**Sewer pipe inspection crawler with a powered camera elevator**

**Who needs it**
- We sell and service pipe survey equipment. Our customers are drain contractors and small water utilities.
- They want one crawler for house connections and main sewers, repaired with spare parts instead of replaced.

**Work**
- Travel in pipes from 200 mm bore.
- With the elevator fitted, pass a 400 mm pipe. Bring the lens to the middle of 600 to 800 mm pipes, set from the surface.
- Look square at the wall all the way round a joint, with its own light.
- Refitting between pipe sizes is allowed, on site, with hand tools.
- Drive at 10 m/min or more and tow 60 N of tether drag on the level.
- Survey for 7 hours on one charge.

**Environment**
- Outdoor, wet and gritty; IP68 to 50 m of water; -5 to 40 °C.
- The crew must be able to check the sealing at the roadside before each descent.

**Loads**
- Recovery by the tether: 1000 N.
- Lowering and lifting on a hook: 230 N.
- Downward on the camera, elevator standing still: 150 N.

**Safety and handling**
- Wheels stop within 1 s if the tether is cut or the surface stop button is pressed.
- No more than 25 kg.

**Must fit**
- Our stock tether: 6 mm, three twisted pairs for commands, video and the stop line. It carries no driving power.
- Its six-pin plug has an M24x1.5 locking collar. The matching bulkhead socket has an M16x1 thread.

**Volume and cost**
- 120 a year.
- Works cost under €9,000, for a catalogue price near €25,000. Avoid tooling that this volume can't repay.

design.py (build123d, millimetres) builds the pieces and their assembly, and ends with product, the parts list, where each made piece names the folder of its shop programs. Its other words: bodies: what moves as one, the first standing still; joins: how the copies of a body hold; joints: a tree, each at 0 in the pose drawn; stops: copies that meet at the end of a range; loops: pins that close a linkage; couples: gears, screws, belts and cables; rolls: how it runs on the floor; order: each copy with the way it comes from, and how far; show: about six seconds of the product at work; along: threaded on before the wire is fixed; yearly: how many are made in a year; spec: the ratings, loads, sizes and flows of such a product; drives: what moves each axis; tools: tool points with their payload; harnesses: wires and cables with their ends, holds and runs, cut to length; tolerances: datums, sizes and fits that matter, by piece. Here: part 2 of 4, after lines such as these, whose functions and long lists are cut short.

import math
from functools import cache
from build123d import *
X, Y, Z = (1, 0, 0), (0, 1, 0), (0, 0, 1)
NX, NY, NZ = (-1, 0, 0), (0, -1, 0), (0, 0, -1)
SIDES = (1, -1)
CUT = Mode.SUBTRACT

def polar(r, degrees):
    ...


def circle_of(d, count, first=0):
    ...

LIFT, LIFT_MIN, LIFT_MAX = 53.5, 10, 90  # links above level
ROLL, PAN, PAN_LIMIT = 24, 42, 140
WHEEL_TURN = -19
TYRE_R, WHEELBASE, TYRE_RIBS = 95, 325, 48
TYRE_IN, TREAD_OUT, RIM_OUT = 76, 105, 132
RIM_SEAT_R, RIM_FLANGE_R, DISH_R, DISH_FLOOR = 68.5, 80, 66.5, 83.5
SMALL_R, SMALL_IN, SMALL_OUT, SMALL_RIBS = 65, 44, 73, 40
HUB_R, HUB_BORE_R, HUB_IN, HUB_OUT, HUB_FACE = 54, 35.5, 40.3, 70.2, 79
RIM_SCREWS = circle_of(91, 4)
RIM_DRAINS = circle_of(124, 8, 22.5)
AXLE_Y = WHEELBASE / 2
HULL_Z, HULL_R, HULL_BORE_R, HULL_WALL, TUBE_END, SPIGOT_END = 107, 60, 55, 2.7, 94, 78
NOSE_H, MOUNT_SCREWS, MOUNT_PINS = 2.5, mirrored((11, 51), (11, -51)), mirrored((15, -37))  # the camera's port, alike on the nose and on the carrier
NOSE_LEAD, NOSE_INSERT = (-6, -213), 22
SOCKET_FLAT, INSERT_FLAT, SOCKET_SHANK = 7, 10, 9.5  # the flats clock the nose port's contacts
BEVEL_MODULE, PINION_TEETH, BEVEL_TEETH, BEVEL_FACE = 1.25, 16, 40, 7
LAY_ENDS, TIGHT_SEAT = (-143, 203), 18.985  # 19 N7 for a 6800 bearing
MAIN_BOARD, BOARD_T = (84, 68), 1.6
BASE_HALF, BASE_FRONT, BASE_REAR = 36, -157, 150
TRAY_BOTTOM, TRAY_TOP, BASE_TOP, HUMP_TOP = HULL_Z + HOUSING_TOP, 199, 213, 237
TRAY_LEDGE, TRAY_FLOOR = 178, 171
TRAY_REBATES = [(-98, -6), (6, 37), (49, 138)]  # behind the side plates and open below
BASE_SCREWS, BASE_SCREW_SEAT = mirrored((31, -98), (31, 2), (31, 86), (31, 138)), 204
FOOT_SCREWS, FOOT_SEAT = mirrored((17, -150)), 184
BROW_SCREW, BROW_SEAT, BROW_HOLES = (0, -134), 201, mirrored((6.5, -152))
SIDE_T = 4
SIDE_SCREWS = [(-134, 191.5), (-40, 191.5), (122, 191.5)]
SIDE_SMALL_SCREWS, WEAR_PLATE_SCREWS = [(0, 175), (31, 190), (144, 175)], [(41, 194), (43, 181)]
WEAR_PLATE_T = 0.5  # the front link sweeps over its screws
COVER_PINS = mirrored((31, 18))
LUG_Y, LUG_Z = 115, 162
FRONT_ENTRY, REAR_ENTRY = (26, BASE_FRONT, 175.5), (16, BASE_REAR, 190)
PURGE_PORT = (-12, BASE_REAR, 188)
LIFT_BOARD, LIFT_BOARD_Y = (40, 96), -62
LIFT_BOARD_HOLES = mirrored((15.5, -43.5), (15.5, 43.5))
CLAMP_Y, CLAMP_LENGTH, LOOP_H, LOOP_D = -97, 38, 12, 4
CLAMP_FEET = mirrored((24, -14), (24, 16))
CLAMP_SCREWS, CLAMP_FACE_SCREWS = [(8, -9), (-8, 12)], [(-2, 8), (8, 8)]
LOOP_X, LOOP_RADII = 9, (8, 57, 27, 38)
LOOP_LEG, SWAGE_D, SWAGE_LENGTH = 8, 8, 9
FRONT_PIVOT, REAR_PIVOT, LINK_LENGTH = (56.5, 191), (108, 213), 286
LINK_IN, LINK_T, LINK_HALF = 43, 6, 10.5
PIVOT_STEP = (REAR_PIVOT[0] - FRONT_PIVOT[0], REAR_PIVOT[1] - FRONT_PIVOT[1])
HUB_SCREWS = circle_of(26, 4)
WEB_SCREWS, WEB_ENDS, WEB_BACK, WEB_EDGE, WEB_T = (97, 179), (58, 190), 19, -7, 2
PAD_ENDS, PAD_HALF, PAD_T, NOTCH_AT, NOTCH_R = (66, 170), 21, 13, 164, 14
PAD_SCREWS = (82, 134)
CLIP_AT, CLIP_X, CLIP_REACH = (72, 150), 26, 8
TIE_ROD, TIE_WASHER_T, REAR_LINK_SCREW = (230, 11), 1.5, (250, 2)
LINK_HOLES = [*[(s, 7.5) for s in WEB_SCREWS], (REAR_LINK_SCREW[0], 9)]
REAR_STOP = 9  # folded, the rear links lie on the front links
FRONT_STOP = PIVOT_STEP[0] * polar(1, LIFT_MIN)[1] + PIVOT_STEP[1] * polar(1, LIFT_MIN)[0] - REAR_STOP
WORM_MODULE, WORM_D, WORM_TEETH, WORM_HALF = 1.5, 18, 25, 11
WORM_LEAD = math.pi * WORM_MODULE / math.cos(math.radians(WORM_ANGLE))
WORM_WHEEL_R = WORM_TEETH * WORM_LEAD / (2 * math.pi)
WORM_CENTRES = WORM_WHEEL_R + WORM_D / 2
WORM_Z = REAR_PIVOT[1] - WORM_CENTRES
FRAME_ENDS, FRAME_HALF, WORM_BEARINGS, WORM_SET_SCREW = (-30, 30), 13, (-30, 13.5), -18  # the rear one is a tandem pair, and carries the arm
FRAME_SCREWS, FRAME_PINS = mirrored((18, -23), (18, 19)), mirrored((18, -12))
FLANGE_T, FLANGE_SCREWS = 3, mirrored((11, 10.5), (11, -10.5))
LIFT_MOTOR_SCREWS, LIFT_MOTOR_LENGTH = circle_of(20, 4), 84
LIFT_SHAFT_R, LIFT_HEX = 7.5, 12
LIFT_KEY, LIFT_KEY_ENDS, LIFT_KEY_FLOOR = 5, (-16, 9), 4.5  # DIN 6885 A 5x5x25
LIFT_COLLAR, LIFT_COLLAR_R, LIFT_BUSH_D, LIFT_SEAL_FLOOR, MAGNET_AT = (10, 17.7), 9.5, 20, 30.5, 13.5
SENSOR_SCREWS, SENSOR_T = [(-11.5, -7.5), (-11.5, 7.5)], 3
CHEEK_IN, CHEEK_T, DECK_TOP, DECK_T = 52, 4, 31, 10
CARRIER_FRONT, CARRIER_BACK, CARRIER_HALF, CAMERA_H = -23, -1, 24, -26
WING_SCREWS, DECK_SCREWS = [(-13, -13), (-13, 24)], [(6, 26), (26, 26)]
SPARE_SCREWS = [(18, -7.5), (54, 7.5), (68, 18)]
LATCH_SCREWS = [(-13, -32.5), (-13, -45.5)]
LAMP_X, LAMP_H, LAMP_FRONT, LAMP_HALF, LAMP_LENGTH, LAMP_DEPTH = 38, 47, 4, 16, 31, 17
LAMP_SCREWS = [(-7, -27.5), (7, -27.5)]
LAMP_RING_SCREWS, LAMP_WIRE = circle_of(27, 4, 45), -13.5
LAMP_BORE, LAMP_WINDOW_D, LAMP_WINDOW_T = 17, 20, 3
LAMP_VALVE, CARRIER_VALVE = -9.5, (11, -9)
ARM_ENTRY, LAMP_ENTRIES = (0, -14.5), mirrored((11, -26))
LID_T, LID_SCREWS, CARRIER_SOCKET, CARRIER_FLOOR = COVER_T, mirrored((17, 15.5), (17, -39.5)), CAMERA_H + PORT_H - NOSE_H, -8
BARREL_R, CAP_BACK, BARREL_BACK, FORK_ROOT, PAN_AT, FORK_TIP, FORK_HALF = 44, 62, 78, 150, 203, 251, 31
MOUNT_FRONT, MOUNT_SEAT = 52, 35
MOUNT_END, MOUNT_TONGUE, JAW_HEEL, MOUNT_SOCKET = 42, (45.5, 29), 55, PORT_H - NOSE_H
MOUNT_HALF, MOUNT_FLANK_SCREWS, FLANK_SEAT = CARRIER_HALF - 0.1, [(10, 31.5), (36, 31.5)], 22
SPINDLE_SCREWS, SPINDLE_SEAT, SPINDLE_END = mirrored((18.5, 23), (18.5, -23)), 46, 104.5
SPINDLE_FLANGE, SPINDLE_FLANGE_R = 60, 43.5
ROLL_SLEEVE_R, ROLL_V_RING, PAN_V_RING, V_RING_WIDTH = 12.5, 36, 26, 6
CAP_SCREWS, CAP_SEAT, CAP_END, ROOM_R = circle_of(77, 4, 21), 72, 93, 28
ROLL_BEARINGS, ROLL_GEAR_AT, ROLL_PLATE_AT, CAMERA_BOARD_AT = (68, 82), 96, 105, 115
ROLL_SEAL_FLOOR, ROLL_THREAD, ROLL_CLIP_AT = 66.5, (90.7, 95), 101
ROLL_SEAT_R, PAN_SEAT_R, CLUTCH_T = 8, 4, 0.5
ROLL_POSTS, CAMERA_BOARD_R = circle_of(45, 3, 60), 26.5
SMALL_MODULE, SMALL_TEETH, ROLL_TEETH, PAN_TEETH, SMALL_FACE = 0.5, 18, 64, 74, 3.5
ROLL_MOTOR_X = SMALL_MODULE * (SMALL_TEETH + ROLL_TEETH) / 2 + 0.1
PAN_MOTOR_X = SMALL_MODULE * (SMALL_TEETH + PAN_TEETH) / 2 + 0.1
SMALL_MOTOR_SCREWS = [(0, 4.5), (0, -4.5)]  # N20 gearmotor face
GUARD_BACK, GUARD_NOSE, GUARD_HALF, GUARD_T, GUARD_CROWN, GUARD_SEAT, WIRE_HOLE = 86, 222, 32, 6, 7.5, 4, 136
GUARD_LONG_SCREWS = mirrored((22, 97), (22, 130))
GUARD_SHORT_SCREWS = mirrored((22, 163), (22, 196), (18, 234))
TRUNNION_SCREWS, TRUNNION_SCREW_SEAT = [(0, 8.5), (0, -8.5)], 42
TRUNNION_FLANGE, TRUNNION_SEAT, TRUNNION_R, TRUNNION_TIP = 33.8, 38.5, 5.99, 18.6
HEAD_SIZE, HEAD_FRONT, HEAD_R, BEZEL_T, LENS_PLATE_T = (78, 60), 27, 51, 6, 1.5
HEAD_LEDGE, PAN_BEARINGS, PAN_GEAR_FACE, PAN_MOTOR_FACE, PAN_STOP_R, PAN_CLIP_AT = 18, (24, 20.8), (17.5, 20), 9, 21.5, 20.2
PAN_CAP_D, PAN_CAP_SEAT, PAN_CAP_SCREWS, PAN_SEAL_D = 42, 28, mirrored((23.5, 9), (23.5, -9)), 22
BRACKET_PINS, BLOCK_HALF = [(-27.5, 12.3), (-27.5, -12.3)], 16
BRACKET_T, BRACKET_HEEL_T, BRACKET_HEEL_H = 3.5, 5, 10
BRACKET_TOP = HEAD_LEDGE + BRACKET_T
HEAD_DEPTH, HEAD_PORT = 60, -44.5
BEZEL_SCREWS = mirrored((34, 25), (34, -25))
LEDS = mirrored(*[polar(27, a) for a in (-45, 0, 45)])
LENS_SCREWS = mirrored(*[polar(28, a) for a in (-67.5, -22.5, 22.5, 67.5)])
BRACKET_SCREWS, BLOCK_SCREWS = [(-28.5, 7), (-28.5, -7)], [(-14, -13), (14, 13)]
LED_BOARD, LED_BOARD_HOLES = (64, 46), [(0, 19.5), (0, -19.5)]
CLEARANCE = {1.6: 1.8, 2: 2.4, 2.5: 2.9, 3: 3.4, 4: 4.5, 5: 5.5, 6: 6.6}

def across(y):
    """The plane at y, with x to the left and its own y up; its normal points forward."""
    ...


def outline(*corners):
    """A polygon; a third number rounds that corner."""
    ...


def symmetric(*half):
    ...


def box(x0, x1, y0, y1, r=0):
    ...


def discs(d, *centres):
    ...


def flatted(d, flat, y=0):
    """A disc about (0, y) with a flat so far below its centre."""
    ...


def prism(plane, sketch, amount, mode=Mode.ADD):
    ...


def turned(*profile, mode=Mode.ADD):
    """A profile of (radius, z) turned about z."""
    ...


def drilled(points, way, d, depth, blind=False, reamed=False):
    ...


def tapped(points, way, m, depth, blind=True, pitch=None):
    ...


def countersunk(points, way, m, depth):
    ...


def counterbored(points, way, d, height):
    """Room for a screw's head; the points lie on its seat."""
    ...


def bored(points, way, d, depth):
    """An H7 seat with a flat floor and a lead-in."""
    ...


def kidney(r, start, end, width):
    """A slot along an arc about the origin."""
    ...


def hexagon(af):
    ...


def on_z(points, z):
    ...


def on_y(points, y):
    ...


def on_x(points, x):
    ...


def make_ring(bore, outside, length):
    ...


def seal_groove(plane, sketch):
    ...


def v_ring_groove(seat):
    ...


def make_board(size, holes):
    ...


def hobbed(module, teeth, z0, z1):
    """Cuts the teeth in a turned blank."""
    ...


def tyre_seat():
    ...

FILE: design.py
def make_rim():
    with BuildPart() as part:
        turned((68, 62), (69.5, 62), (70.5, 63), (70.5, 72), (74, 73.5), (74, TYRE_IN), *tyre_seat(), (RIM_SEAT_R, RIM_OUT - 0.5), (RIM_SEAT_R - 0.5, RIM_OUT),
               (DISH_R + 1, RIM_OUT), (DISH_R, RIM_OUT - 1), (DISH_R, DISH_FLOOR + 24), (DISH_R - 3.5, DISH_FLOOR + 3), (DISH_R - 6.5, DISH_FLOOR), (40.5, DISH_FLOOR), (39, DISH_FLOOR - 1.5),
               (39, HUB_FACE), (HUB_R, HUB_FACE), (HUB_R, 77), (HUB_R + 0.5, 76.5), (68, 76.5))
        prism(Plane.XY.offset(76.5), discs(2 * DISH_R) - discs(2 * HUB_R + 5), 4, CUT)  # lightening groove
        drilled(on_z(RIM_SCREWS, HUB_FACE), Z, CLEARANCE[6], DISH_FLOOR - HUB_FACE)
        drilled(on_z(RIM_DRAINS, 76.5), Z, 7, 27)
    return part.part


def tread_grooves(count, *rows):
    """Grooves through rows of (z, floor radius, floor width, top radius, top width)."""
    groove = Solid.make_loft([Wire.make_polygon([(r0, -w0 / 2, z), (r1, -w1 / 2, z), (r1, w1 / 2, z), (r0, w0 / 2, z)]) for z, r0, w0, r1, w1 in rows], ruled=True)
    add([groove.rotate(Axis.Z, 360 * k / count) for k in range(count)], mode=CUT)


def make_large_tyre():  # solid, vulcanised on to its rim
    with BuildPart() as part:
        turned(*tyre_seat(), (RIM_SEAT_R, RIM_OUT - 1), (75, RIM_OUT - 1), (79, RIM_OUT - 4), (TYRE_R, TREAD_OUT), (TYRE_R, TYRE_IN))
        tread_grooves(TYRE_RIBS, (TYRE_IN - 1, 91.5, 3.6, 96, 6.4), (TREAD_OUT - 1, 91.5, 3.6, 96, 6.4), (RIM_OUT - 6, 80.6, 0.8, 85, 3.5))
    return part.part


def make_small_tyre():  # its square shoulder meets the wall of a 200 mm pipe before the hub does
    with BuildPart() as part:
        turned((HUB_R, SMALL_IN), (SMALL_R, SMALL_IN), (SMALL_R, SMALL_OUT - 1), (SMALL_R - 1, SMALL_OUT), (HUB_R, SMALL_OUT))
        tread_grooves(SMALL_RIBS, (SMALL_IN - 1, 62, 3, 66, 5), (SMALL_OUT + 1, 62, 3, 66, 5))
    return part.part


# ---------------------------------------------------------------- elevator base


def tray_room():
    return symmetric((30, -124, 4.5), (30, -112, 4.5), (21, -103, 8), (21, 142, 4.5))


def round_top_edges(part, above, r):
    edges = [e for e in part.edges() if abs(abs(e.center().X) - BASE_HALF) < 0.01 and above(e.center())]
    fillet(edges, r)


@cache
def base_skin():
    with BuildPart() as part:
        prism(Plane.YZ.offset(-BASE_HALF), outline((BASE_FRONT - 22, 160), (-126, BASE_TOP, 6), (62, BASE_TOP, 22), (84, HUMP_TOP, 6), (136, HUMP_TOP, 6), (BASE_REAR, 215), (BASE_REAR, 160)), 2 * BASE_HALF)
        round_top_edges(part, lambda c: c.Z > 161 and c.Y < BASE_REAR - 1, 4)
    return part.part


def make_elevator_tray():
    with BuildPart() as part:
        add(base_skin())
        prism(Plane.XY.offset(TRAY_BOTTOM), box(-40, 40, BASE_FRONT, 160), TRAY_TOP - TRAY_BOTTOM, Mode.INTERSECT)
        top = Plane.XY.offset(TRAY_TOP)
        prism(top, tray_room(), TRAY_LEDGE - TRAY_TOP, CUT)
        prism(top, box(-15, 15, -12, 142, 4.5) + box(-15, 15, -99, -25, 8.5), TRAY_FLOOR - TRAY_TOP, CUT)
        prism(top, box(-30, 30, -124, -110, 4.5), TRAY_FLOOR - 0.5 - TRAY_TOP, CUT)
        seal_groove(top, tray_room())
        for s in SIDES:
            for start, end in TRAY_REBATES:
                prism(Plane.XY.offset(TRAY_BOTTOM), box(s * 24.5, s * 50, start, end, 8.5), 17, CUT)
        tapped(on_z([*BASE_SCREWS, BROW_SCREW], TRAY_TOP), NZ, 4, 9.5)
        tapped([(x, REAR_PIVOT[0] + y, TRAY_LEDGE) for x, y in FRAME_SCREWS] + [(x, LIFT_BOARD_Y + y, TRAY_LEDGE) for x, y in LIFT_BOARD_HOLES], NZ, 3, 6.8)
        drilled(on_z(COVER_PINS, TRAY_TOP) + [(x, REAR_PIVOT[0] + y, TRAY_LEDGE) for x, y in FRAME_PINS], NZ, 3, 4.5, blind=True)
        counterbored(on_z(FOOT_SCREWS, FOOT_SEAT), NZ, 8, 12)
        counterbored(on_z(BROW_HOLES, FOOT_SEAT - 3), NZ, 3, 9)
        drilled(on_z(FOOT_SCREWS, TRAY_BOTTOM), Z, CLEARANCE[4], FOOT_SEAT - TRAY_BOTTOM)
        for s in SIDES:
            tapped(on_x(SIDE_SCREWS, s * BASE_HALF), (-s, 0, 0), 4, 7.5)
            tapped(on_x(SIDE_SMALL_SCREWS + WEAR_PLATE_SCREWS, s * BASE_HALF), (-s, 0, 0), 3, 7)
            tapped(on_x([FRONT_PIVOT], s * BASE_HALF), (-s, 0, 0), 6, 9.6)
        drilled([FRONT_ENTRY], Y, 6.75, 36)
        tapped([FRONT_ENTRY], Y, 8, 9)
        tapped([REAR_ENTRY], NY, 8, 11, blind=False)
        tapped([PURGE_PORT], NY, 10, 8, blind=False, pitch=1)
    return part.part


def make_elevator_cover():
    with BuildPart() as part:
        add(base_skin())
        prism(Plane.XY.offset(TRAY_TOP), box(-40, 40, -139, 160), 50, Mode.INTERSECT)
        under = Plane.XY.offset(TRAY_TOP)
        prism(under, box(-20.5, 20.5, -122, 90, 6.5), 10.5, CUT)
        prism(under, box(-17, 17, 76, 141, 6.5), 25, CUT)
        prism(under, box(-17, 17, REAR_PIVOT[0] - 22, REAR_PIVOT[0] + 22, 6.5), 35.6, CUT)
        for x, y in BASE_SCREWS:
            s = math.copysign(1, x)
            prism(Plane.XY.offset(BASE_SCREW_SEAT), box(x - s * 4.3, x + s * 14, y - 4.3, y + 4.3, 4.3), 40, CUT)
        drilled(on_z(BASE_SCREWS, TRAY_TOP), Z, CLEARANCE[4], BASE_SCREW_SEAT - TRAY_TOP)
        prism(Plane.XY.offset(BROW_SEAT), box(-4.3, 4.3, BROW_SCREW[1] - 14, BROW_SCREW[1] + 4.3, 4.3), 15, CUT)
        drilled(on_z([BROW_SCREW], TRAY_TOP), Z, CLEARANCE[4], BROW_SEAT - TRAY_TOP)
        tapped([(x, CLAMP_Y + y, BASE_TOP) for x, y in CLAMP_FEET], NZ, 3, 7)
        drilled(on_z(COVER_PINS, TRAY_TOP), Z, 3.3, 4.5, blind=True)
        drilled([(BASE_HALF, *REAR_PIVOT)], NX, LIFT_BUSH_D, 2 * BASE_HALF, reamed=True)
        for s in SIDES:
            bored([(s * BASE_HALF, *REAR_PIVOT)], (-s, 0, 0), 24, BASE_HALF - LIFT_SEAL_FLOOR)
    return part.part


def make_side_plate():
    lugs = [c for y in (LUG_Y, -LUG_Y) for c in ((y + 13, 169, 3), (y + 6, 155.5, 5), (y - 6, 155.5, 5), (y - 13, 169, 3))]
    with BuildPart() as part:
        prism(Plane.XY, outline((-158, 169, 2), (-158, 180, 2), (-137, 202, 3), (80, 202, 5), (88, 237, 14), (128, 237, 22), (149, 205, 20), (150, 182, 4), (168, 175, 2), (168, 169, 2), *lugs), SIDE_T)
        prism(Plane.XY, discs(36, REAR_PIVOT), SIDE_T, CUT)
        prism(Plane.XY, discs(CLEARANCE[5], (LUG_Y, LUG_Z), (-LUG_Y, LUG_Z)), SIDE_T, CUT)
        prism(Plane.XY, discs(CLEARANCE[4], *SIDE_SCREWS), SIDE_T, CUT)
        drilled([(*FRONT_PIVOT, SIDE_T)], NZ, 8, SIDE_T, reamed=True)
        drilled(on_z(SIDE_SMALL_SCREWS + WEAR_PLATE_SCREWS, SIDE_T), NZ, CLEARANCE[3], SIDE_T)
    return part.part


def make_wear_plate():
    with BuildPart() as part:
        prism(Plane.XY, box(35.5, 48.5, 176, 200, 2) - discs(CLEARANCE[3], *WEAR_PLATE_SCREWS), WEAR_PLATE_T)
    return part.part


def rope_seats(side):
    """In each half of the clamp: a groove for each leg of the loop, and behind it a pocket for its swaged stop."""
    shoulder, r = CLAMP_LENGTH / 2 - LOOP_LEG, SWAGE_D / 2 + 0.3
    for s in SIDES:
        x = s * LOOP_X
        prism(Plane.XY.offset(LOOP_H), box(x - 2.1, x + 2.1, s * (shoulder - 2), s * 30), side * LOOP_D / 2, CUT)
        prism(Plane.XY.offset(LOOP_H), box(x - r, x + r, s * (shoulder - SWAGE_LENGTH - 0.5), s * shoulder, 1.6), side * r, CUT)


def make_loop_clamp_base():
    half = CLAMP_LENGTH / 2
    with BuildPart() as part:
        prism(Plane.XY, box(-29, 29, -half, half + 3, 2), 6)
        prism(Plane.XY, box(-17, 17, -half, half), LOOP_H - 0.3)
        rope_seats(-1)
        drilled(on_z(CLAMP_FEET, 6), NZ, CLEARANCE[3], 6)
        tapped(on_z(CLAMP_SCREWS, LOOP_H - 0.3), NZ, 4, LOOP_H - 0.3, blind=False)
        tapped(on_y(CLAMP_FACE_SCREWS, -half), Y, 3, 5)
    return part.part


def make_loop_clamp_cap():
    half = CLAMP_LENGTH / 2
    with BuildPart() as part:
        prism(across(half), symmetric((17, LOOP_H + 0.3), (17, LOOP_H + 7, 2.5)), CLAMP_LENGTH)
        rope_seats(1)
        drilled(on_z(CLAMP_SCREWS, LOOP_H + 0.3), Z, CLEARANCE[4], 6.7)
    return part.part


def make_lowering_loop():
    half, (a, b, c, d) = CLAMP_LENGTH / 2, LOOP_RADII
    centres = [(-half, a), (b - a - half, a), (b - a - half, a + b - c), (half, d)]
    bight = [(sum(LOOP_RADII[:k]) + r * t / 90, Vector(centres[k]) + Vector(polar(r, -90 - 90 * k - t))) for k, r in enumerate(LOOP_RADII) for t in (45, 90)]
    with BuildPart() as part:
        with BuildLine(mode=Mode.PRIVATE) as path:
            Spline((-LOOP_X, -half, 0), *[(LOOP_X * (2 * run / sum(LOOP_RADII) - 1), p.X, p.Y) for run, p in bight], tangents=(NY, NY), tangent_scalars=(1, 1))
        sweep(across(-half) * discs(LOOP_D, (-LOOP_X, 0)), path.wire())
        for s in SIDES:
            prism(across(s * half), discs(LOOP_D, (s * LOOP_X, 0)), s * LOOP_LEG)
            stop = outline((0, 0), (SWAGE_D / 2, 0, 1.4), (SWAGE_D / 2, -s * SWAGE_LENGTH, 1.4), (0, -s * SWAGE_LENGTH))
            revolve(Pos(s * LOOP_X, s * (half - LOOP_LEG)) * stop, Axis((s * LOOP_X, 0, 0), Y))
    return part.part


# ---------------------------------------------------------------- lift drive


def make_lift_board():
    return make_board(LIFT_BOARD, LIFT_BOARD_HOLES)


def make_worm_frame():
    (front, rear), ledge = FRAME_ENDS, TRAY_LEDGE - WORM_Z
    with BuildPart() as part:
        prism(across(rear), symmetric((14.9, -FRAME_HALF), (14.9, ledge), (20.7, ledge), (20.7, ledge + 4), (14.5, ledge + 4), (14.5, FRAME_HALF)), rear - front)
        bored([(0, front, 0)], Y, 22, WORM_BEARINGS[1] + 14 - front)
        drilled([(0, front, 0)], Y, 17, rear - front)
        prism(Plane.XY.offset(4), box(-8.5, 8.5, -22, 16, 4.5), 11, CUT)
        drilled(on_z(FRAME_SCREWS, ledge), Z, CLEARANCE[3], 4)
        drilled(on_z(FRAME_PINS, ledge), Z, 3.2, 4)
        tapped(on_y(FLANGE_SCREWS, front), Y, 2.5, 6)
        tapped(on_z(SENSOR_SCREWS, FRAME_HALF), NZ, 2, 4)
    return part.part


def make_motor_flange():
    with BuildPart() as part:
        prism(Plane.XY, box(-14.5, 14.5, -13.5, 13.5, 2), FLANGE_T)
        prism(Plane.XY, discs(14.2), FLANGE_T, CUT)
        drilled(on_z(FLANGE_SCREWS, FLANGE_T), NZ, CLEARANCE[2.5], FLANGE_T)
        countersunk(on_z(LIFT_MOTOR_SCREWS, FLANGE_T), NZ, 2, FLANGE_T)
    return part.part


WORM_ROOT_R, WORM_TIP_R, WORM_ROOT_GAP = WORM_D / 2 - 1.25 * WORM_MODULE, WORM_D / 2 + WORM_MODULE, 1.1


def make_worm():
    front, rear = WORM_BEARINGS
    with BuildPart() as part:
        turned((3, front), (3.7, front), (4.003, front + 0.3), (4.003, front + 7.1), (6, front + 7.1), (6, front + 8), (7, front + 8), (7, -WORM_HALF, 0.6), (WORM_TIP_R, -WORM_HALF),
               (WORM_TIP_R, WORM_HALF), (6, WORM_HALF, 0.6), (6, rear), (4.003, rear), (4.003, rear + 13.7), (3.7, rear + 14), (0, rear + 14), (0, front))
        drilled([(0, 0, front)], Z, 6, 17, blind=True, reamed=True)
        top = WORM_ROOT_GAP / 2 + (WORM_TIP_R + 0.3 - WORM_ROOT_R) * math.tan(math.radians(20))
        section = Plane.XZ * outline((WORM_ROOT_R, -WORM_ROOT_GAP / 2), (WORM_TIP_R + 0.3, -top), (WORM_TIP_R + 0.3, top), (WORM_ROOT_R, WORM_ROOT_GAP / 2))
        turn = Solid.sweep(section.face(), Wire([Edge.make_helix(WORM_LEAD, WORM_LEAD, WORM_D / 2)]), is_frenet=True)
        for k in range(-3, 3):
            add(Pos(0, 0, k * WORM_LEAD) * turn, mode=CUT)
        tapped([(7, 0, WORM_SET_SCREW)], NX, 4, 5, blind=False)
    return part.part


def worm_wheel_gap(z):
    """The room between two teeth, z from the wheel's middle plane, as the worm's thread leaves it when the two roll together."""
    slope, deepest = math.tan(math.radians(20)), math.sqrt((WORM_TIP_R + WORM_MODULE / 4) ** 2 - z**2)

    def flank(s, w):
        r = math.hypot(w, z)
        along = s * (WORM_LEAD / 4 + 0.03 - (r - WORM_D / 2) * slope) + WORM_LEAD * math.atan2(z, w) / math.tau
        touch = (w - WORM_D / 2) / (s * slope * w / r + WORM_LEAD * z / (math.tau * r**2))
        return math.hypot(WORM_CENTRES - w, touch), math.degrees(math.atan2(touch, WORM_CENTRES - w) + (along - touch) / WORM_WHEEL_R)

    flanks = [[flank(s, deepest + (WORM_ROOT_R - deepest) * k / 4) for k in range(5)] for s in SIDES]
    left, right = [[(*polar(r, a), z) for r, a in f] for f in flanks]
    floor = [left[0], *[(*polar(WORM_CENTRES - deepest - 0.05, f[0][1]), z) for f in flanks], right[0]]
    return Wire([Edge.make_spline(left[::-1]), *[Edge.make_line(a, b) for a, b in zip(floor, floor[1:])], Edge.make_spline(right), Edge.make_line(right[-1], left[-1])])


def make_worm_wheel():  # throated: its teeth wrap round the worm and touch it along a line
    rim, r, end = WORM_WHEEL_R + 1.5 * WORM_MODULE, LIFT_SHAFT_R, LIFT_COLLAR[0]
    gap = Solid.make_loft([worm_wheel_gap(z) for z in (-6.2, -4, -2, 0, 2, 4, 6.2)])
    with BuildPart() as part:
        turned((r, -16.8), (13, -16.8), (13, -6), (rim, -6), (rim, 6), (11, 6), (11, end), (r + 0.3, end), (r, end - 1.2))
        prism(Plane.XY.offset(end), box(0, r + 2.3, -LIFT_KEY / 2, LIFT_KEY / 2), -30, CUT)
        Torus(WORM_CENTRES, WORM_D / 2 - WORM_MODULE, mode=CUT)
        add([gap.rotate(Axis.Z, 360 * (k + 0.5) / WORM_TEETH) for k in range(WORM_TEETH)], mode=CUT)
    return part.part


def lift_key_plan():
    return box(-LIFT_KEY / 2, LIFT_KEY / 2, *LIFT_KEY_ENDS, LIFT_KEY / 2)


def make_lift_shaft():
    end, r = LINK_IN - 0.3, LIFT_SHAFT_R - 0.015
    with BuildPart() as part:
        half = [(r, BASE_HALF - 0.3), (r - 0.5, BASE_HALF + 0.5), (r - 0.5, end), (0, end)]  # the cone leads the seal's lip on
        collar = [(r, LIFT_COLLAR[0]), *[(LIFT_COLLAR_R, z) for z in LIFT_COLLAR], (r, LIFT_COLLAR[1])]  # it stands between the wheel and the near bush
        turned(*[(a, -z) for a, z in half[::-1]], *collar, *half)
        prism(Plane.YZ.offset(LIFT_KEY_FLOOR), lift_key_plan(), LIFT_KEY, CUT)
        drilled([(0, LIFT_COLLAR_R, MAGNET_AT)], NY, 4.1, 2 * LIFT_COLLAR_R)
        for s in SIDES:
            prism(Plane.XY.offset(s * (BASE_HALF + 0.5)), discs(2 * r + 2) - hexagon(LIFT_HEX - 0.05), s * 7, CUT)
            tapped([(0, 0, s * end)], (0, 0, -s), 5, 11.2)
    return part.part


def make_lift_key():
    with BuildPart() as part:
        prism(Plane.YZ.offset(LIFT_KEY_FLOOR), lift_key_plan(), LIFT_KEY)
    return part.part


def make_lift_angle_sensor():
    with BuildPart() as part:
        prism(Plane.XY, box(-17, -9, -10, 10, 1) - discs(2.2, *SENSOR_SCREWS), SENSOR_T)
    return part.part


def make_link_hub():
    thickness = LINK_IN - BASE_HALF - 0.5
    with BuildPart() as part:
        turned((LIFT_HEX / 2 - 0.05, 0), (17, 0), (17, thickness), (LIFT_HEX / 2 - 0.05, thickness))
        prism(Plane.XY, hexagon(LIFT_HEX), thickness, CUT)
        tapped(on_z(HUB_SCREWS, thickness), NZ, 4, thickness, blind=False)
    return part.part


# ---------------------------------------------------------------- links; x runs up a link, y to its back


def link_bar(foot_r, *corners):
    prism(Plane.XY, outline(*corners) + discs(2 * foot_r), LINK_T)
    drilled([(LINK_LENGTH, 0, LINK_T)], NZ, 10, LINK_T, reamed=True)


def make_front_link():
    with BuildPart() as part:
        link_bar(8, (-9, -8.5, 8.5), (258, 1.5, 30), (276, -8, 12), (LINK_LENGTH + 8, -8, 7.9), (LINK_LENGTH + 8, 6, 8), (266, FRONT_STOP, 10), (210, FRONT_STOP), (-9, 12.5, 11))
        drilled([(0, 0, LINK_T)], NZ, 10, LINK_T, reamed=True)
        drilled([(*TIE_ROD, LINK_T)], NZ, CLEARANCE[4], LINK_T)
    return part.part


def make_tie_rod():
    end = LINK_IN - TIE_WASHER_T
    with BuildPart() as part:
        turned((0, -end), (3.5, -end), (4, 0.5 - end), (4, end - 0.5), (3.5, end), (0, end))
        for s in SIDES:
            tapped([(0, 0, s * end)], (0, 0, -s), 4, 9.5)
    return part.part


def make_rear_link():
    with BuildPart() as part:
        link_bar(19, (0, -LINK_HALF), (40, -LINK_HALF), (240, -REAR_STOP), (LINK_LENGTH + 9, -REAR_STOP, 8), (LINK_LENGTH + 9, 7, 6), (LINK_LENGTH - 6, 14, 10), (0, LINK_HALF))
        drilled([(0, 0, LINK_T)], NZ, CLEARANCE[5], LINK_T)
        drilled(on_z([*HUB_SCREWS, *[(s, 0) for s in WEB_SCREWS]], LINK_T), NZ, CLEARANCE[4], LINK_T)
        drilled(on_z(LINK_HOLES, LINK_T), NZ, 2.5, LINK_T)
        tapped([(*REAR_LINK_SCREW, LINK_T)], NZ, 4, LINK_T, blind=False)
    return part.part


def make_arm_web():
    inner, back = LINK_IN - WEB_T, WEB_BACK - WEB_T
    with BuildPart() as part:
        section = symmetric((LINK_IN, WEB_BACK, 2 * WEB_T), (LINK_IN, WEB_EDGE), (inner, WEB_EDGE), (inner, back, WEB_T))
        prism(Plane.ZY.offset(-WEB_ENDS[1]), section, WEB_ENDS[1] - WEB_ENDS[0])
        prism(across(WEB_BACK), web_openings(), WEB_T, CUT)
        prism(Plane.XY.offset(-LINK_IN), discs(CLEARANCE[4], *[(s, 0) for s in WEB_SCREWS]), 2 * LINK_IN, CUT)
    return part.part


def loop_notch():
    return box(NOTCH_AT - NOTCH_R, NOTCH_AT + 60, -NOTCH_R, NOTCH_R, NOTCH_R)


def web_openings():
    return loop_notch() + discs(CLEARANCE[4], *[(s, 0) for s in PAD_SCREWS]) + discs(CLEARANCE[3], *[(s, -CLIP_X) for s in CLIP_AT])


def make_arm_pad():
    back = WEB_BACK - WEB_T
    with BuildPart() as part:
        prism(Plane.ZY.offset(-PAD_ENDS[1]), symmetric((PAD_HALF, back - PAD_T, 7), (PAD_HALF, back)), PAD_ENDS[1] - PAD_ENDS[0])
        prism(across(back), loop_notch(), PAD_T, CUT)
        tapped([(s, back, 0) for s in PAD_SCREWS], NY, 4, 9.2)
    return part.part


def make_cable_clip():
    with BuildPart() as part:
        prism(across(4), box(-4, CLIP_REACH, 0, 2), 8)
        prism(across(4), discs(8, (CLIP_REACH, 4)), 8)
        prism(across(4), discs(5, (CLIP_REACH, 4)), 8, CUT)
        drilled([(0, 0, 2)], NZ, 3.2, 2)
    return part.part


# ---------------------------------------------------------------- carrier and lamps


def make_carrier_cheek():
    with BuildPart() as part:
        prism(Plane.XY, outline((-18, -19, 3), (22, -19, 6), (77, 8, 10), (77, DECK_TOP, 10), (-18, DECK_TOP, 2)), CHEEK_T)
        prism(Plane.XY, discs(CLEARANCE[4], *WING_SCREWS, *DECK_SCREWS), CHEEK_T, CUT)
        drilled(on_z([(0, 0), PIVOT_STEP], CHEEK_T), NZ, 8, CHEEK_T, reamed=True)
        tapped(on_z(SPARE_SCREWS, CHEEK_T), NZ, 4, CHEEK_T, blind=False)
    return part.part


def carrier_room():
    return box(-15, 15, -37, 13, 12)


def lid_plan(play=0.0):
    return box(play - 21.5, 21.5 - play, play - 44, 20 - play, 4.5 - play)


def make_camera_carrier():
    ledge = CARRIER_FRONT + LID_T
    with BuildPart() as part:
        prism(across(CARRIER_BACK), symmetric((CARRIER_HALF, -84, 8), (CARRIER_HALF, DECK_TOP)), CARRIER_BACK - CARRIER_FRONT)
        prism(across(-9), symmetric((CARRIER_HALF, -30), (CARRIER_HALF, -19, 8.2), (CHEEK_IN, -19), (CHEEK_IN, DECK_TOP)), 8)
        prism(across(ledge), lid_plan(), LID_T, CUT)
        prism(across(CARRIER_FLOOR), carrier_room(), CARRIER_FLOOR - ledge, CUT)
        prism(across(CARRIER_FLOOR), discs(20, (0, CARRIER_SOCKET)), -4.5, CUT)
        prism(across(CARRIER_BACK), box(-15, 15, -71, -45, 8.5), 12, CUT)  # lightening pocket
        tapped(on_y(LID_SCREWS, ledge), Y, 3, 6.2)
        tapped([(x, CARRIER_FRONT, CAMERA_H + z) for x, z in MOUNT_SCREWS], Y, 5, 14)
        drilled([(x, CARRIER_FRONT, CAMERA_H + z) for x, z in MOUNT_PINS], Y, 3.3, 4.5, blind=True)
        tapped(on_y([ARM_ENTRY], CARRIER_BACK), NY, 8, 7, blind=False)
        tapped(on_y(LAMP_ENTRIES, CARRIER_BACK), NY, 6, 7, blind=False)
        tapped(on_y([CARRIER_VALVE], CARRIER_BACK), NY, 6, 7, blind=False)
        for s in SIDES:
            tapped(on_x(WING_SCREWS, s * CHEEK_IN), (-s, 0, 0), 4, 7.5)
            tapped(on_x(LATCH_SCREWS, s * CARRIER_HALF), (-s, 0, 0), 3, 4.8)
    return part.part

def make_carrier_lid():  # keeps the carrier's joints dry with the camera off
    back = CARRIER_FRONT + LID_T
    with BuildPart() as part:
        prism(across(back), lid_plan(0.05) - flatted(16.1, SOCKET_FLAT + 0.05, CARRIER_SOCKET), LID_T)
        seal_groove(across(back - 1.5), carrier_room())
        countersunk(on_y(LID_SCREWS, CARRIER_FRONT), Y, 3, LID_T)
    return part.part


def lamp_spot(side, x, z):
    """Where a point under a lamp lies on the deck."""
    return side * LAMP_X + x, LAMP_FRONT - z


def make_lamp_deck():
    with BuildPart() as part:
        prism(Plane.XY.offset(DECK_TOP), symmetric((CHEEK_IN, CARRIER_BACK + 0.3), (CHEEK_IN, 36), (24, 36, 6.5), (24, 66, 5)), -DECK_T)
        prism(Plane.XY.offset(DECK_TOP - DECK_T), box(-20, 20, 3, 62, 6.5), DECK_T - 3, CUT)  # lightening pocket
        for s in SIDES:
            tapped(on_x(DECK_SCREWS, s * CHEEK_IN), (-s, 0, 0), 4, 7.5)
            drilled(on_z([lamp_spot(s, x, z) for x, z in LAMP_SCREWS], DECK_TOP), NZ, CLEARANCE[3], DECK_T)
            drilled(on_z([lamp_spot(s, 0, LAMP_WIRE)], DECK_TOP), NZ, 10.5, DECK_T)
    return part.part


def make_lamp_housing():
    with BuildPart() as part:
        prism(Plane.XY, symmetric((LAMP_HALF, -LAMP_HALF), (LAMP_HALF, LAMP_HALF, 9)), -LAMP_LENGTH)
        prism(Plane.XY, discs(LAMP_BORE), -LAMP_DEPTH, CUT)
        prism(Plane.XY, discs(LAMP_WINDOW_D + 0.2), -LAMP_WINDOW_T - 0.1, CUT)  # the window's shoulder, and round its edge the O-ring's gland
        prism(Plane.XY, discs(LAMP_WINDOW_D + 2.4), -2, CUT)
        tapped(on_z(LAMP_RING_SCREWS, 0), NZ, 2, 5)
        tapped(on_y(LAMP_SCREWS, -LAMP_HALF), Y, 3, 7)
        tapped([(0, -LAMP_HALF, LAMP_WIRE)], Y, 6, 8.1, blind=False)
        tapped([(0, LAMP_VALVE, -LAMP_LENGTH)], Z, 6, 7)
        drilled([(0, LAMP_VALVE, -LAMP_LENGTH)], Z, 3, 17)  # from the test valve to the wire's hole
    return part.part


def make_lamp_gland():
    with BuildPart() as part:
        prism(Plane.XY, hexagon(8), 10)
        prism(Plane.XY, discs(6), -5)
        drilled([(0, 0, 10)], NZ, 3.1, 15)
    return part.part


def make_lamp_ring():
    with BuildPart() as part:
        prism(Plane.XY, discs(2 * LAMP_HALF - 0.4) - discs(18), 2)
        drilled(on_z(LAMP_RING_SCREWS, 2), NZ, CLEARANCE[2], 2)
    return part.part


def make_lamp_lens():
    r, top = LAMP_BORE / 2 - 0.05, -LAMP_WINDOW_T - 0.5
    with BuildPart() as part:
        turned((0, 4 - LAMP_DEPTH), (4, 4 - LAMP_DEPTH), (r, top - 2), (r, top), (0, top))
    return part.part


def make_mount_guide_plate():
    with BuildPart() as part:
        prism(Plane.XY, box(-38, -9, -50, -28, 2), 2)
        prism(Plane.XY, discs(CLEARANCE[3], *LATCH_SCREWS), 2, CUT)
    return part.part


# ---------------------------------------------------------------- camera


def mount_block(y0, y1):
    """So much of the outline that the mount and its two jaws share."""
    turned((0, -CARRIER_FRONT), (61, -CARRIER_FRONT), (61, 36), (BARREL_R, MOUNT_FRONT), (0, MOUNT_FRONT))
    prism(Plane.XY, box(-MOUNT_HALF, MOUNT_HALF, y0, y1), 60, Mode.INTERSECT)


def mount_room(half=11):
    return box(-half, half, -36, 36, half)


def make_camera_mount():  # the camera's sealed foot
    back, (tip, step) = -CARRIER_FRONT, MOUNT_TONGUE
    with BuildPart() as part:
        mount_block(-tip, tip)
        for s in SIDES:
            prism(Plane.XY.offset(step), box(-30, 30, s * MOUNT_END, s * 50), 30, CUT)
            counterbored(on_x(MOUNT_FLANK_SCREWS, s * FLANK_SEAT), (-s, 0, 0), 6.2, MOUNT_HALF - FLANK_SEAT)
            tapped(on_x(MOUNT_FLANK_SCREWS, s * FLANK_SEAT), (-s, 0, 0), 3, 7)
        bored([(0, 0, MOUNT_FRONT)], NZ, 22, 20)
        prism(Plane.XY.offset(MOUNT_FRONT), mount_room(9), -20, CUT)
        seal_groove(Plane.XY.offset(MOUNT_FRONT), mount_room())
        prism(Plane.XY.offset(back), flatted(NOSE_INSERT, INSERT_FLAT + 0.05, MOUNT_SOCKET), 7, CUT)
        prism(Plane.XY.offset(back), discs(16, (0, MOUNT_SOCKET)), 10, CUT)
        drilled(on_z(MOUNT_PINS, back), Z, 3, 4.5, blind=True)
        counterbored(on_z(SPINDLE_SCREWS, SPINDLE_SEAT), Z, 8, SPINDLE_SEAT - back)
        drilled(on_z(SPINDLE_SCREWS, MOUNT_FRONT), NZ, CLEARANCE[4], MOUNT_FRONT - SPINDLE_SEAT)
    return part.part


def make_mount_jaw():  # it stands on its heel, and its screws draw its toe down on the mount's tongue
    back, (tip, step) = -CARRIER_FRONT, MOUNT_TONGUE
    with BuildPart() as part:
        mount_block(MOUNT_END + 0.6, 70)
        prism(Plane.XY.offset(back), box(-30, 30, 0, tip + 0.5), step - back, CUT)
        prism(Plane.XY.offset(back), box(-30, 30, 0, JAW_HEEL), 0.5, CUT)
        counterbored(on_z(MOUNT_SCREWS[:2], MOUNT_SEAT), NZ, 9.5, MOUNT_FRONT - MOUNT_SEAT)
        drilled(on_z(MOUNT_SCREWS[:2], back + 0.5), Z, CLEARANCE[5], MOUNT_SEAT - back)
    return part.part


def make_roll_spindle():
    (start, end), r, clip, pilot = ROLL_THREAD, ROLL_SEAT_R, ROLL_CLIP_AT, MOUNT_FRONT - 3
    with BuildPart() as part:
        turned((6.25, pilot), (10.4, pilot), (10.97, pilot + 0.8), (10.97, MOUNT_FRONT), (SPINDLE_FLANGE_R, MOUNT_FRONT), (SPINDLE_FLANGE_R, SPINDLE_FLANGE), (11, SPINDLE_FLANGE),
               (11, ROLL_BEARINGS[0] - 0.5), (10.7, ROLL_BEARINGS[0]), (10, ROLL_BEARINGS[0]), (10, start - 2), (9.3, start - 2), (9.3, start), (10, start), (10, end - 0.6), (9.4, end),
               (r, end), (r, clip), (r - 0.4, clip), (r - 0.4, clip + 1.3), (r, clip + 1.3), (r, SPINDLE_END - 0.5), (r - 0.3, SPINDLE_END), (6.25, SPINDLE_END))  # M20x1; DIN 471 groove
        prism(Plane.XY, box(-MOUNT_HALF, MOUNT_HALF, -50, 50), SPINDLE_END, Mode.INTERSECT)
        tapped(on_z(SPINDLE_SCREWS, MOUNT_FRONT), Z, 4, SPINDLE_FLANGE - MOUNT_FRONT, blind=False)
    return part.part


def make_roll_sleeve():  # the roll seal's ground, renewable track
    with BuildPart() as part:
        turned((11.02, 0), (ROLL_SLEEVE_R, 0), (ROLL_SLEEVE_R, 6.4), (ROLL_SLEEVE_R - 0.4, 7.4), (11.02, 7.4))
    return part.part


def make_roll_nut():  # keeps the camera on its spindle and takes the play out of both bearings
    seat, top = ROLL_BEARINGS[1] + 7, ROLL_THREAD[1] - 0.4
    with BuildPart() as part:
        turned((0, seat), (11.8, seat), (11.8, seat + 1.8), (15, seat + 1.8), (15, top), (0, top))
        tapped([(0, 0, seat)], Z, 20, top - seat, blind=False, pitch=1)
        drilled(on_z(circle_of(25, 2), top), NZ, 2.5, top - seat)  # for a pin spanner
    return part.part


def make_barrel_cap():
    clip, r = ROLL_BEARINGS[1] + 7, ROOM_R - 0.03
    with BuildPart() as part:
        turned((16.4, CAP_BACK), (BARREL_R - 1, CAP_BACK), (BARREL_R, CAP_BACK + 1), (BARREL_R, BARREL_BACK - 0.4), (BARREL_R - 0.4, BARREL_BACK), (r, BARREL_BACK),
               (r, 80), (26.45, 80), (26.45, 82.7), (r, 82.7), (r, CAP_END - 1), (r - 0.6, CAP_END), (16.4, CAP_END), (16, CAP_END - 0.4),
               (16, clip + 1.3), (16.85, clip + 1.3), (16.85, clip), (16, clip), (16, ROLL_BEARINGS[0]), (13.2, ROLL_BEARINGS[0]),
               (13.2, ROLL_SEAL_FLOOR), (16, ROLL_SEAL_FLOOR), (16, CAP_BACK + 0.4))  # DIN 472 groove
        prism(Plane.XY.offset(SPINDLE_FLANGE), v_ring_groove(ROLL_V_RING), V_RING_WIDTH, CUT)
        counterbored(on_z(CAP_SCREWS, CAP_SEAT), Z, 6, CAP_SEAT - CAP_BACK)
        drilled(on_z(CAP_SCREWS, CAP_SEAT), Z, CLEARANCE[3], BARREL_BACK - CAP_SEAT)
        tapped(on_z(ROLL_POSTS, CAP_END), NZ, 3, 7.3)
        for k in range(6):  # spanner notches and dimples
            prism(Plane.XY.offset(CAP_BACK).rotated((0, 0, 60 * k)), box(BARREL_R - 1.5, BARREL_R + 6, -1.6, 1.6, 1.3), 7, CUT)
            drilled([(*polar(BARREL_R, 60 * k + 30), CAP_BACK + 5)], (*polar(-1, 60 * k + 30), 0), 4, 1.5, blind=True)
    return part.part


def make_roll_spacer():
    return make_ring(28.5, 31.9, ROLL_BEARINGS[1] - ROLL_BEARINGS[0] - 7)


def make_roll_gear():
    tip, top, bore = SMALL_MODULE * (ROLL_TEETH / 2 + 1), ROLL_GEAR_AT + SMALL_FACE, ROLL_SEAT_R + CLUTCH_T
    back, front = ROLL_THREAD[1], ROLL_CLIP_AT - 0.1
    with BuildPart() as part:
        turned((bore + 0.2, back), (12, back), (12, ROLL_GEAR_AT), (tip, ROLL_GEAR_AT), (tip, top), (12, top), (12, front), (bore, front), (bore, back + 0.5))
        hobbed(SMALL_MODULE, ROLL_TEETH, ROLL_GEAR_AT, top)
    return part.part


def make_camera_pinion():
    tip = SMALL_MODULE * (SMALL_TEETH / 2 + 1)
    with BuildPart() as part:
        turned((1.5, 2.5), (3.8, 2.5), (3.8, 7.5), (tip, 7.5), (tip, 7.5 + SMALL_FACE), (1.5, 7.5 + SMALL_FACE))
        hobbed(SMALL_MODULE, SMALL_TEETH, 7.5, 7.5 + SMALL_FACE)
        tapped([(3.8, 0, 5)], NX, 2, 2.9, blind=False)
    return part.part


def make_pan_gear():  # its hub shuts the bearing's inner ring in
    (under, top), tip, bore, end = PAN_GEAR_FACE, SMALL_MODULE * (PAN_TEETH / 2 + 1), PAN_SEAT_R + CLUTCH_T, PAN_BEARINGS[0]
    with BuildPart() as part:
        turned((7.5, under), (tip, under), (tip, top), (10, top), (10, end - 1.3), (6.3, end - 1.3), (6.3, end), (bore, end), (bore, PAN_CLIP_AT + 0.1), (7.5, PAN_CLIP_AT + 0.1))
        hobbed(SMALL_MODULE, PAN_TEETH, under, top)
    return part.part


def make_small_gearmotor(encoder):
    with BuildPart() as part:
        prism(Plane.XY, box(-5, 5, -6, 6), -9)
        prism(Plane.XY, box(-5, 5, -6, 6, 3), -26)
        prism(Plane.XY, discs(4), 0.7)
        if encoder:
            prism(Plane.XY.offset(-26), box(-5.3, 5.3, -6, 6, 1), -8)
        prism(Plane.XY.offset(1), discs(3), -7, CUT)
        prism(Plane.XY, discs(1.6, *SMALL_MOTOR_SCREWS), -3, CUT)
    return part.part


def make_roll_motor_plate():
    with BuildPart() as part:
        prism(Plane.XY, discs(54) - discs(16) - discs(4.2, (ROLL_MOTOR_X, 0)) - discs(3.2, *ROLL_POSTS), 2)
        countersunk([(ROLL_MOTOR_X + x, y, 0) for x, y in SMALL_MOTOR_SCREWS], Z, 1.6, 2)
    return part.part


def make_camera_board():
    with BuildPart() as part:
        prism(Plane.XY, discs(2 * CAMERA_BOARD_R) - box(ROLL_MOTOR_X - 6, 40, -7, 7, 1) - discs(6) - discs(3.2, *ROLL_POSTS), BOARD_T)
    return part.part


def make_slip_ring_stator():
    with BuildPart() as part:
        turned((0, -20), (6.2, -20), (6.2, 0), (7.2, 0), (7.2, 1), (2.5, 1), (2.5, -5), (4, -5), (4, -8), (0, -8))
    return part.part


def make_slip_ring_rotor():
    with BuildPart() as part:
        turned((0, -7.95), (3.95, -7.95), (3.95, -5.05), (2.45, -5.05), (2.45, 3), (0, 3))
    return part.part


def make_camera_barrel():
    with BuildPart() as part:
        turned((ROOM_R + 0.7, BARREL_BACK), (BARREL_R - 0.4, BARREL_BACK), (BARREL_R, BARREL_BACK + 0.4), (BARREL_R, FORK_TIP - 26), (BARREL_R - 4.5, FORK_TIP - 11, 40),
               (FORK_HALF + 1, FORK_TIP), (0, FORK_TIP), (0, FORK_ROOT - 5), (ROOM_R, FORK_ROOT - 5), (ROOM_R, BARREL_BACK + 1.4))
        prism(across(FORK_HALF), symmetric((FORK_HALF, FORK_ROOT), (BARREL_R + 3, FORK_ROOT - 27), (BARREL_R + 3, FORK_TIP + 1)), 80, CUT)
        prism(across(-FORK_HALF), box(-50, 50, GUARD_BACK - 0.3, FORK_TIP), 20, CUT)
        tapped(on_z(CAP_SCREWS, BARREL_BACK), Z, 3, 7)
        tapped(on_y(GUARD_LONG_SCREWS, -FORK_HALF), Y, 3, 7)
        drilled([(0, -FORK_HALF, WIRE_HOLE)], Y, 10, 4)
        counterbored([(0, TRUNNION_SEAT, PAN_AT)], Y, 28, TRUNNION_SEAT - FORK_HALF)
        seats = [(x, TRUNNION_SCREW_SEAT, PAN_AT + z) for x, z in TRUNNION_SCREWS]
        counterbored(seats, NY, 6.2, BARREL_R - TRUNNION_SCREW_SEAT)
        drilled(seats, NY, CLEARANCE[3], TRUNNION_SCREW_SEAT - TRUNNION_SEAT)
    return part.part


def guard_plan():
    return box(-GUARD_HALF, GUARD_HALF, GUARD_BACK, GUARD_NOSE) + discs(2 * GUARD_HALF, (0, GUARD_NOSE))


def guard_duct():  # the head's wire way
    return box(-8, 8, WIRE_HOLE - 8, PAN_AT + 8, 8)


def make_guard_rail():
    top = -FORK_HALF
    with BuildPart() as part:
        prism(across(top), guard_plan(), GUARD_T)
        seal_groove(across(top - 1.5), discs(10, (0, WIRE_HOLE)))
        drilled([(0, top, WIRE_HOLE)], NY, 10, GUARD_T)
        drilled([(0, top, PAN_AT)], NY, 14, GUARD_T, reamed=True)
        drilled([(0, top, PAN_AT + PAN_STOP_R)], NY, 3, GUARD_T, reamed=True)
        drilled(on_y(GUARD_LONG_SCREWS, top), NY, CLEARANCE[3], GUARD_T)
        tapped(on_y(GUARD_SHORT_SCREWS, top), NY, 3, GUARD_T, blind=False)
    return part.part


def make_grommet():
    with BuildPart() as part:
        turned((4.6, -0.8), (6.5, -0.8), (6.5, 0), (5.1, 0), (5.1, GUARD_T), (4, GUARD_T), (4, -0.2))
    return part.part


def make_guard_cover():
    top = -FORK_HALF - GUARD_T
    with BuildPart() as part:
        r = (GUARD_HALF**2 + 6**2) / 12
        section = discs(2 * r, (0, top - GUARD_CROWN + r)) & box(-GUARD_HALF, GUARD_HALF, top - 20, top)
        prism(Plane.XY.offset(GUARD_BACK), section, GUARD_NOSE - GUARD_BACK)
        revolve(Plane.XY.offset(GUARD_NOSE) * (section & box(0, 50, -60, 0)), Axis((0, 0, GUARD_NOSE), NY), 180)
        prism(across(top), guard_duct(), 5, CUT)
        seal_groove(across(top - 1.5), guard_duct())
        counterbored(on_y(GUARD_LONG_SCREWS + GUARD_SHORT_SCREWS, top - GUARD_SEAT), Y, 6.5, GUARD_CROWN - GUARD_SEAT)
        drilled(on_y(GUARD_LONG_SCREWS + GUARD_SHORT_SCREWS, top), NY, CLEARANCE[3], GUARD_SEAT)
    return part.part


def make_upper_trunnion():
    tip, bearing, r, clip = TRUNNION_TIP, PAN_BEARINGS[0], PAN_SEAT_R, PAN_CLIP_AT
    with BuildPart() as part:
        turned((0, tip + 2.5), (2.05, tip + 2.5), (2.05, tip), (r - 0.2, tip), (r, tip + 0.2), (r, clip - 0.9), (r - 0.2, clip - 0.9), (r - 0.2, clip), (r, clip),  # DIN 471 groove
               (r, bearing), (4.99, bearing), (4.99, bearing + 5.05), (5.7, bearing + 5.05), (TRUNNION_R, bearing + 5.8), (TRUNNION_R, TRUNNION_FLANGE),
               (13.97, TRUNNION_FLANGE), (13.97, TRUNNION_SEAT - 0.6), (13.4, TRUNNION_SEAT), (0, TRUNNION_SEAT))
        tapped(on_z(TRUNNION_SCREWS, TRUNNION_SEAT), NZ, 3, TRUNNION_SEAT - TRUNNION_FLANGE, blind=False)
    return part.part


def pan_cap_plan(play=0.0):
    return box(play - 30, 30 - play, play - 23.5, 23.5 - play, 23.5 - play)


def make_pan_cap():  # trunnion, seal, bearing and gear are built up in it on the bench; it then drops into the head
    r, bearing, top, seal, boss = PAN_CAP_D / 2 - 0.02, PAN_BEARINGS[0], HEAD_SIZE[1] / 2, PAN_SEAL_D / 2, PAN_V_RING / 2
    under, shoulder = bearing - 0.9, bearing + 5.1
    with BuildPart() as part:
        turned((8, under), (r - 0.4, under), (r, under + 0.6), (r, 24.8), (19.85, 24.8), (19.85, 26.8), (r, 26.8), (r, PAN_CAP_SEAT), (30.5, PAN_CAP_SEAT), (30.5, top), (boss, top),
               (boss, shoulder + 4.1), (seal + 0.3, shoulder + 4.1), (seal, shoulder + 3.7), (seal, shoulder), (TIGHT_SEAT / 2 + 0.3, shoulder), (TIGHT_SEAT / 2, shoulder - 0.3), (TIGHT_SEAT / 2, bearing), (8, bearing))
        prism(Plane.XY, pan_cap_plan(0.1), 40, Mode.INTERSECT)
        prism(Plane.XY.offset(FORK_HALF), v_ring_groove(PAN_V_RING), -V_RING_WIDTH, CUT)
        countersunk(on_z(PAN_CAP_SCREWS, top), NZ, 2, top - PAN_CAP_SEAT)
    return part.part


def make_pan_angle_sensor():  # its chip lies on the pan axis, under the trunnion's magnet
    with BuildPart() as part:
        prism(across(BLOCK_HALF), box(-5, 5, -30, 5, 1), -0.8)
        prism(across(BLOCK_HALF), box(-2, 2, -2, 2), -1.7)
        prism(across(BLOCK_HALF), box(-5, 5, -30, -22, 1), -3.2)
    return part.part


def make_lower_trunnion():
    bearing = PAN_BEARINGS[1]
    with BuildPart() as part:
        turned((4, bearing), (4.7, bearing), (4.99, bearing + 0.3), (4.99, bearing + 5.3), (5.7, bearing + 5.3), (TRUNNION_R, bearing + 6), (TRUNNION_R, 30.4), (8.5, 30.4), (8.5, FORK_HALF),
               (7.025, FORK_HALF), (7.025, 33.6), (5.85, 33.6), (5.85, 35.6), (7.025, 35.6), (7.025, 36.5), (6.7, 37), (4.6, 37), (3.6, 36), (3.6, bearing + 0.4))
    return part.part


def head_mouth():
    return box(-33, 33, -23.5, 23.5, 12)


def make_camera_head():
    w, h = HEAD_SIZE[0] / 2, HEAD_SIZE[1] / 2
    with BuildPart() as part:
        prism(across(h), discs(2 * HEAD_R) & box(-w, w, -60, HEAD_FRONT), 2 * h)
        front = Plane.XY.offset(HEAD_FRONT)
        prism(front, head_mouth(), HEAD_LEDGE - HEAD_FRONT, CUT)
        prism(front, box(-24, 32.3, -19.9, 21, 7.5), -HEAD_DEPTH, CUT)
        counterbored([(0, 0, HEAD_PORT)], Z, 16, HEAD_R + HEAD_PORT)  # the camera's test valve
        tapped([(0, 0, HEAD_PORT)], Z, 10, HEAD_FRONT - HEAD_DEPTH - HEAD_PORT, blind=False, pitch=1)
        seal_groove(front, head_mouth())
        tapped(on_z(BEZEL_SCREWS, HEAD_FRONT), NZ, 3, 7)
        tapped(on_z(BRACKET_SCREWS, HEAD_LEDGE), NZ, 3, 7)
        drilled(on_z(BRACKET_PINS, HEAD_LEDGE), NZ, 2, 4, blind=True, reamed=True)
        prism(across(h), pan_cap_plan(), h - PAN_CAP_SEAT, CUT)
        bored([(0, PAN_CAP_SEAT, 0)], NY, PAN_CAP_D, 9)
        tapped(on_y(PAN_CAP_SCREWS, PAN_CAP_SEAT), NY, 2, 4.2)
        shoulder = PAN_BEARINGS[1] + 5.1  # the lower seal stands on it
        bored([(0, -h, 0)], Y, PAN_SEAL_D, h - shoulder)
        bored([(0, -shoulder, 0)], Y, TIGHT_SEAT, shoulder - PAN_BEARINGS[1])
        drilled([(0, -h, 0)], Y, 16, 10.5)
        prism(across(-FORK_HALF), v_ring_groove(PAN_V_RING), -V_RING_WIDTH, CUT)
        prism(across(-h), kidney(PAN_STOP_R, 90.6 - PAN_LIMIT, 89.4 + PAN_LIMIT, 3.5), -2.5, CUT)  # the stop pin's groove
    return part.part


def make_head_bracket():
    tab = (PAN_MOTOR_X - 5.5, 29)
    with BuildPart() as part:
        prism(Plane.XY.offset(HEAD_LEDGE), outline((-32, -13, 2), (-28.5, -16.5, 2), (17, -16.5, 2), (17, 0, 3.5), (29, 0, 2), (29, 16, 2), (-28.5, 16, 2), (-32, 13, 2)), BRACKET_T)
        prism(across(PAN_MOTOR_FACE + 2), box(*tab, -7, HEAD_LEDGE), 2)
        prism(across(PAN_MOTOR_FACE + BRACKET_HEEL_T), box(*tab, HEAD_LEDGE - BRACKET_HEEL_H, HEAD_LEDGE), BRACKET_HEEL_T)  # the heel braces the motor's tab
        prism(Plane.XY.offset(HEAD_LEDGE), discs(26.2), BRACKET_T, CUT)
        drilled(on_z(BRACKET_SCREWS, BRACKET_TOP), NZ, CLEARANCE[3], BRACKET_T)
        drilled(on_z(BLOCK_SCREWS, BRACKET_TOP), NZ, CLEARANCE[2], BRACKET_T)
        drilled([(PAN_MOTOR_X, PAN_MOTOR_FACE + 2, 0)], NY, 4, 2, reamed=True)  # the motor's pilot
        locating, (x, y) = BRACKET_PINS
        drilled(on_z([locating], BRACKET_TOP), NZ, 2, BRACKET_T, reamed=True)
        prism(Plane.XY.offset(HEAD_LEDGE), box(x - 1.02, x + 1.02, y - 1.5, y + 1.5, 1.02), BRACKET_T, CUT)  # the second pin only clocks it, in a slot
        countersunk([(PAN_MOTOR_X + x, PAN_MOTOR_FACE + 2, z) for x, z in SMALL_MOTOR_SCREWS], NY, 1.6, 2)
    return part.part


def make_wire_clip():
    with BuildPart() as part:
        prism(across(2.5), symmetric((4.5, 0), (4.5, 0.8), (2.4, 0.8), (2.4, 4.7, 2)) - discs(3, (0, 2.3)), 5)
    return part.part


def make_zoom_block():
    with BuildPart() as part:
        prism(Plane.XY.offset(HEAD_LEDGE), box(-17, 17, -BLOCK_HALF, BLOCK_HALF, 1), -48)
        turned((0, HEAD_LEDGE), (13, HEAD_LEDGE), (13, 29.5), (11, 29.5), (6, 27), (0, 28))
        prism(Plane.XY.offset(HEAD_LEDGE), discs(2, *BLOCK_SCREWS), -5, CUT)
    return part.part


def make_bezel():
    w, h, face = HEAD_SIZE[0] / 2, HEAD_SIZE[1] / 2, HEAD_FRONT + BEZEL_T
    with BuildPart() as part:
        prism(Plane.XY.offset(HEAD_FRONT), box(-w, w, -h, h, 2), BEZEL_T)
        prism(Plane.XY.offset(face), discs(30), -BEZEL_T, CUT)
        prism(Plane.XY.offset(face), discs(35.2), -2.5, CUT)
        counterbored(on_z(LEDS, face - 2.5), NZ, 12.2, 2.5)
        drilled(on_z(LEDS, face - 2.5), NZ, 9, BEZEL_T - 2.5)
        drilled(on_z(BEZEL_SCREWS, face), NZ, CLEARANCE[3], BEZEL_T)
        tapped(on_z(LENS_SCREWS, face), NZ, 2, 3.4)
        tapped(on_z(LED_BOARD_HOLES, HEAD_FRONT), Z, 2, 3.6)
    return part.part


def make_lens_plate():
    with BuildPart() as part:
        prism(Plane.XY, (discs(72) & box(-40, 40, -30, 30)) - discs(33) - discs(11, *LEDS), LENS_PLATE_T)
        countersunk(on_z(LENS_SCREWS, LENS_PLATE_T), NZ, 2, LENS_PLATE_T)
    return part.part


def make_led_board():
    w, h = LED_BOARD[0] / 2, LED_BOARD[1] / 2
    with BuildPart() as part:
        prism(Plane.XY, box(-w, w, -h, h, 11) - discs(28) - discs(2.2, *LED_BOARD_HOLES), BOARD_T)
    return part.part


# ---------------------------------------------------------------- places


def facing(point, out, x=None):
    return Plane(point, x_dir=x, z_dir=out).location


def spin(degrees):
    return Rot(0, 0, degrees)


def rise(z):
    return Pos(0, 0, z)


def meshed(line, teeth, turn, mate_teeth):
    """How far a gear stands turned to mesh with one of so many teeth; line: the way from that one to it."""
    return line + 180 + (180 - (turn - line) * teeth) / mate_teeth


def link_frame(pivot):
    return facing((0, *pivot), NX, (0, *polar(1, 180 - LIFT)))


FLIP = Rot(180, 0, 0)
UPRIGHT = Rot(90, 0, 0)
HULL = rise(HULL_Z)
STATIONS = [(s, e) for s in SIDES for e in (-1, 1)]
AXLES = [facing((0, e * AXLE_Y, TYRE_R), (s, 0, 0), (0, s, 0)) for s, e in STATIONS]
ROTORS = [a * spin(180 / BEVEL_TEETH) for a in AXLES]
WHEELS = [a * spin(WHEEL_TURN) for a in AXLES]
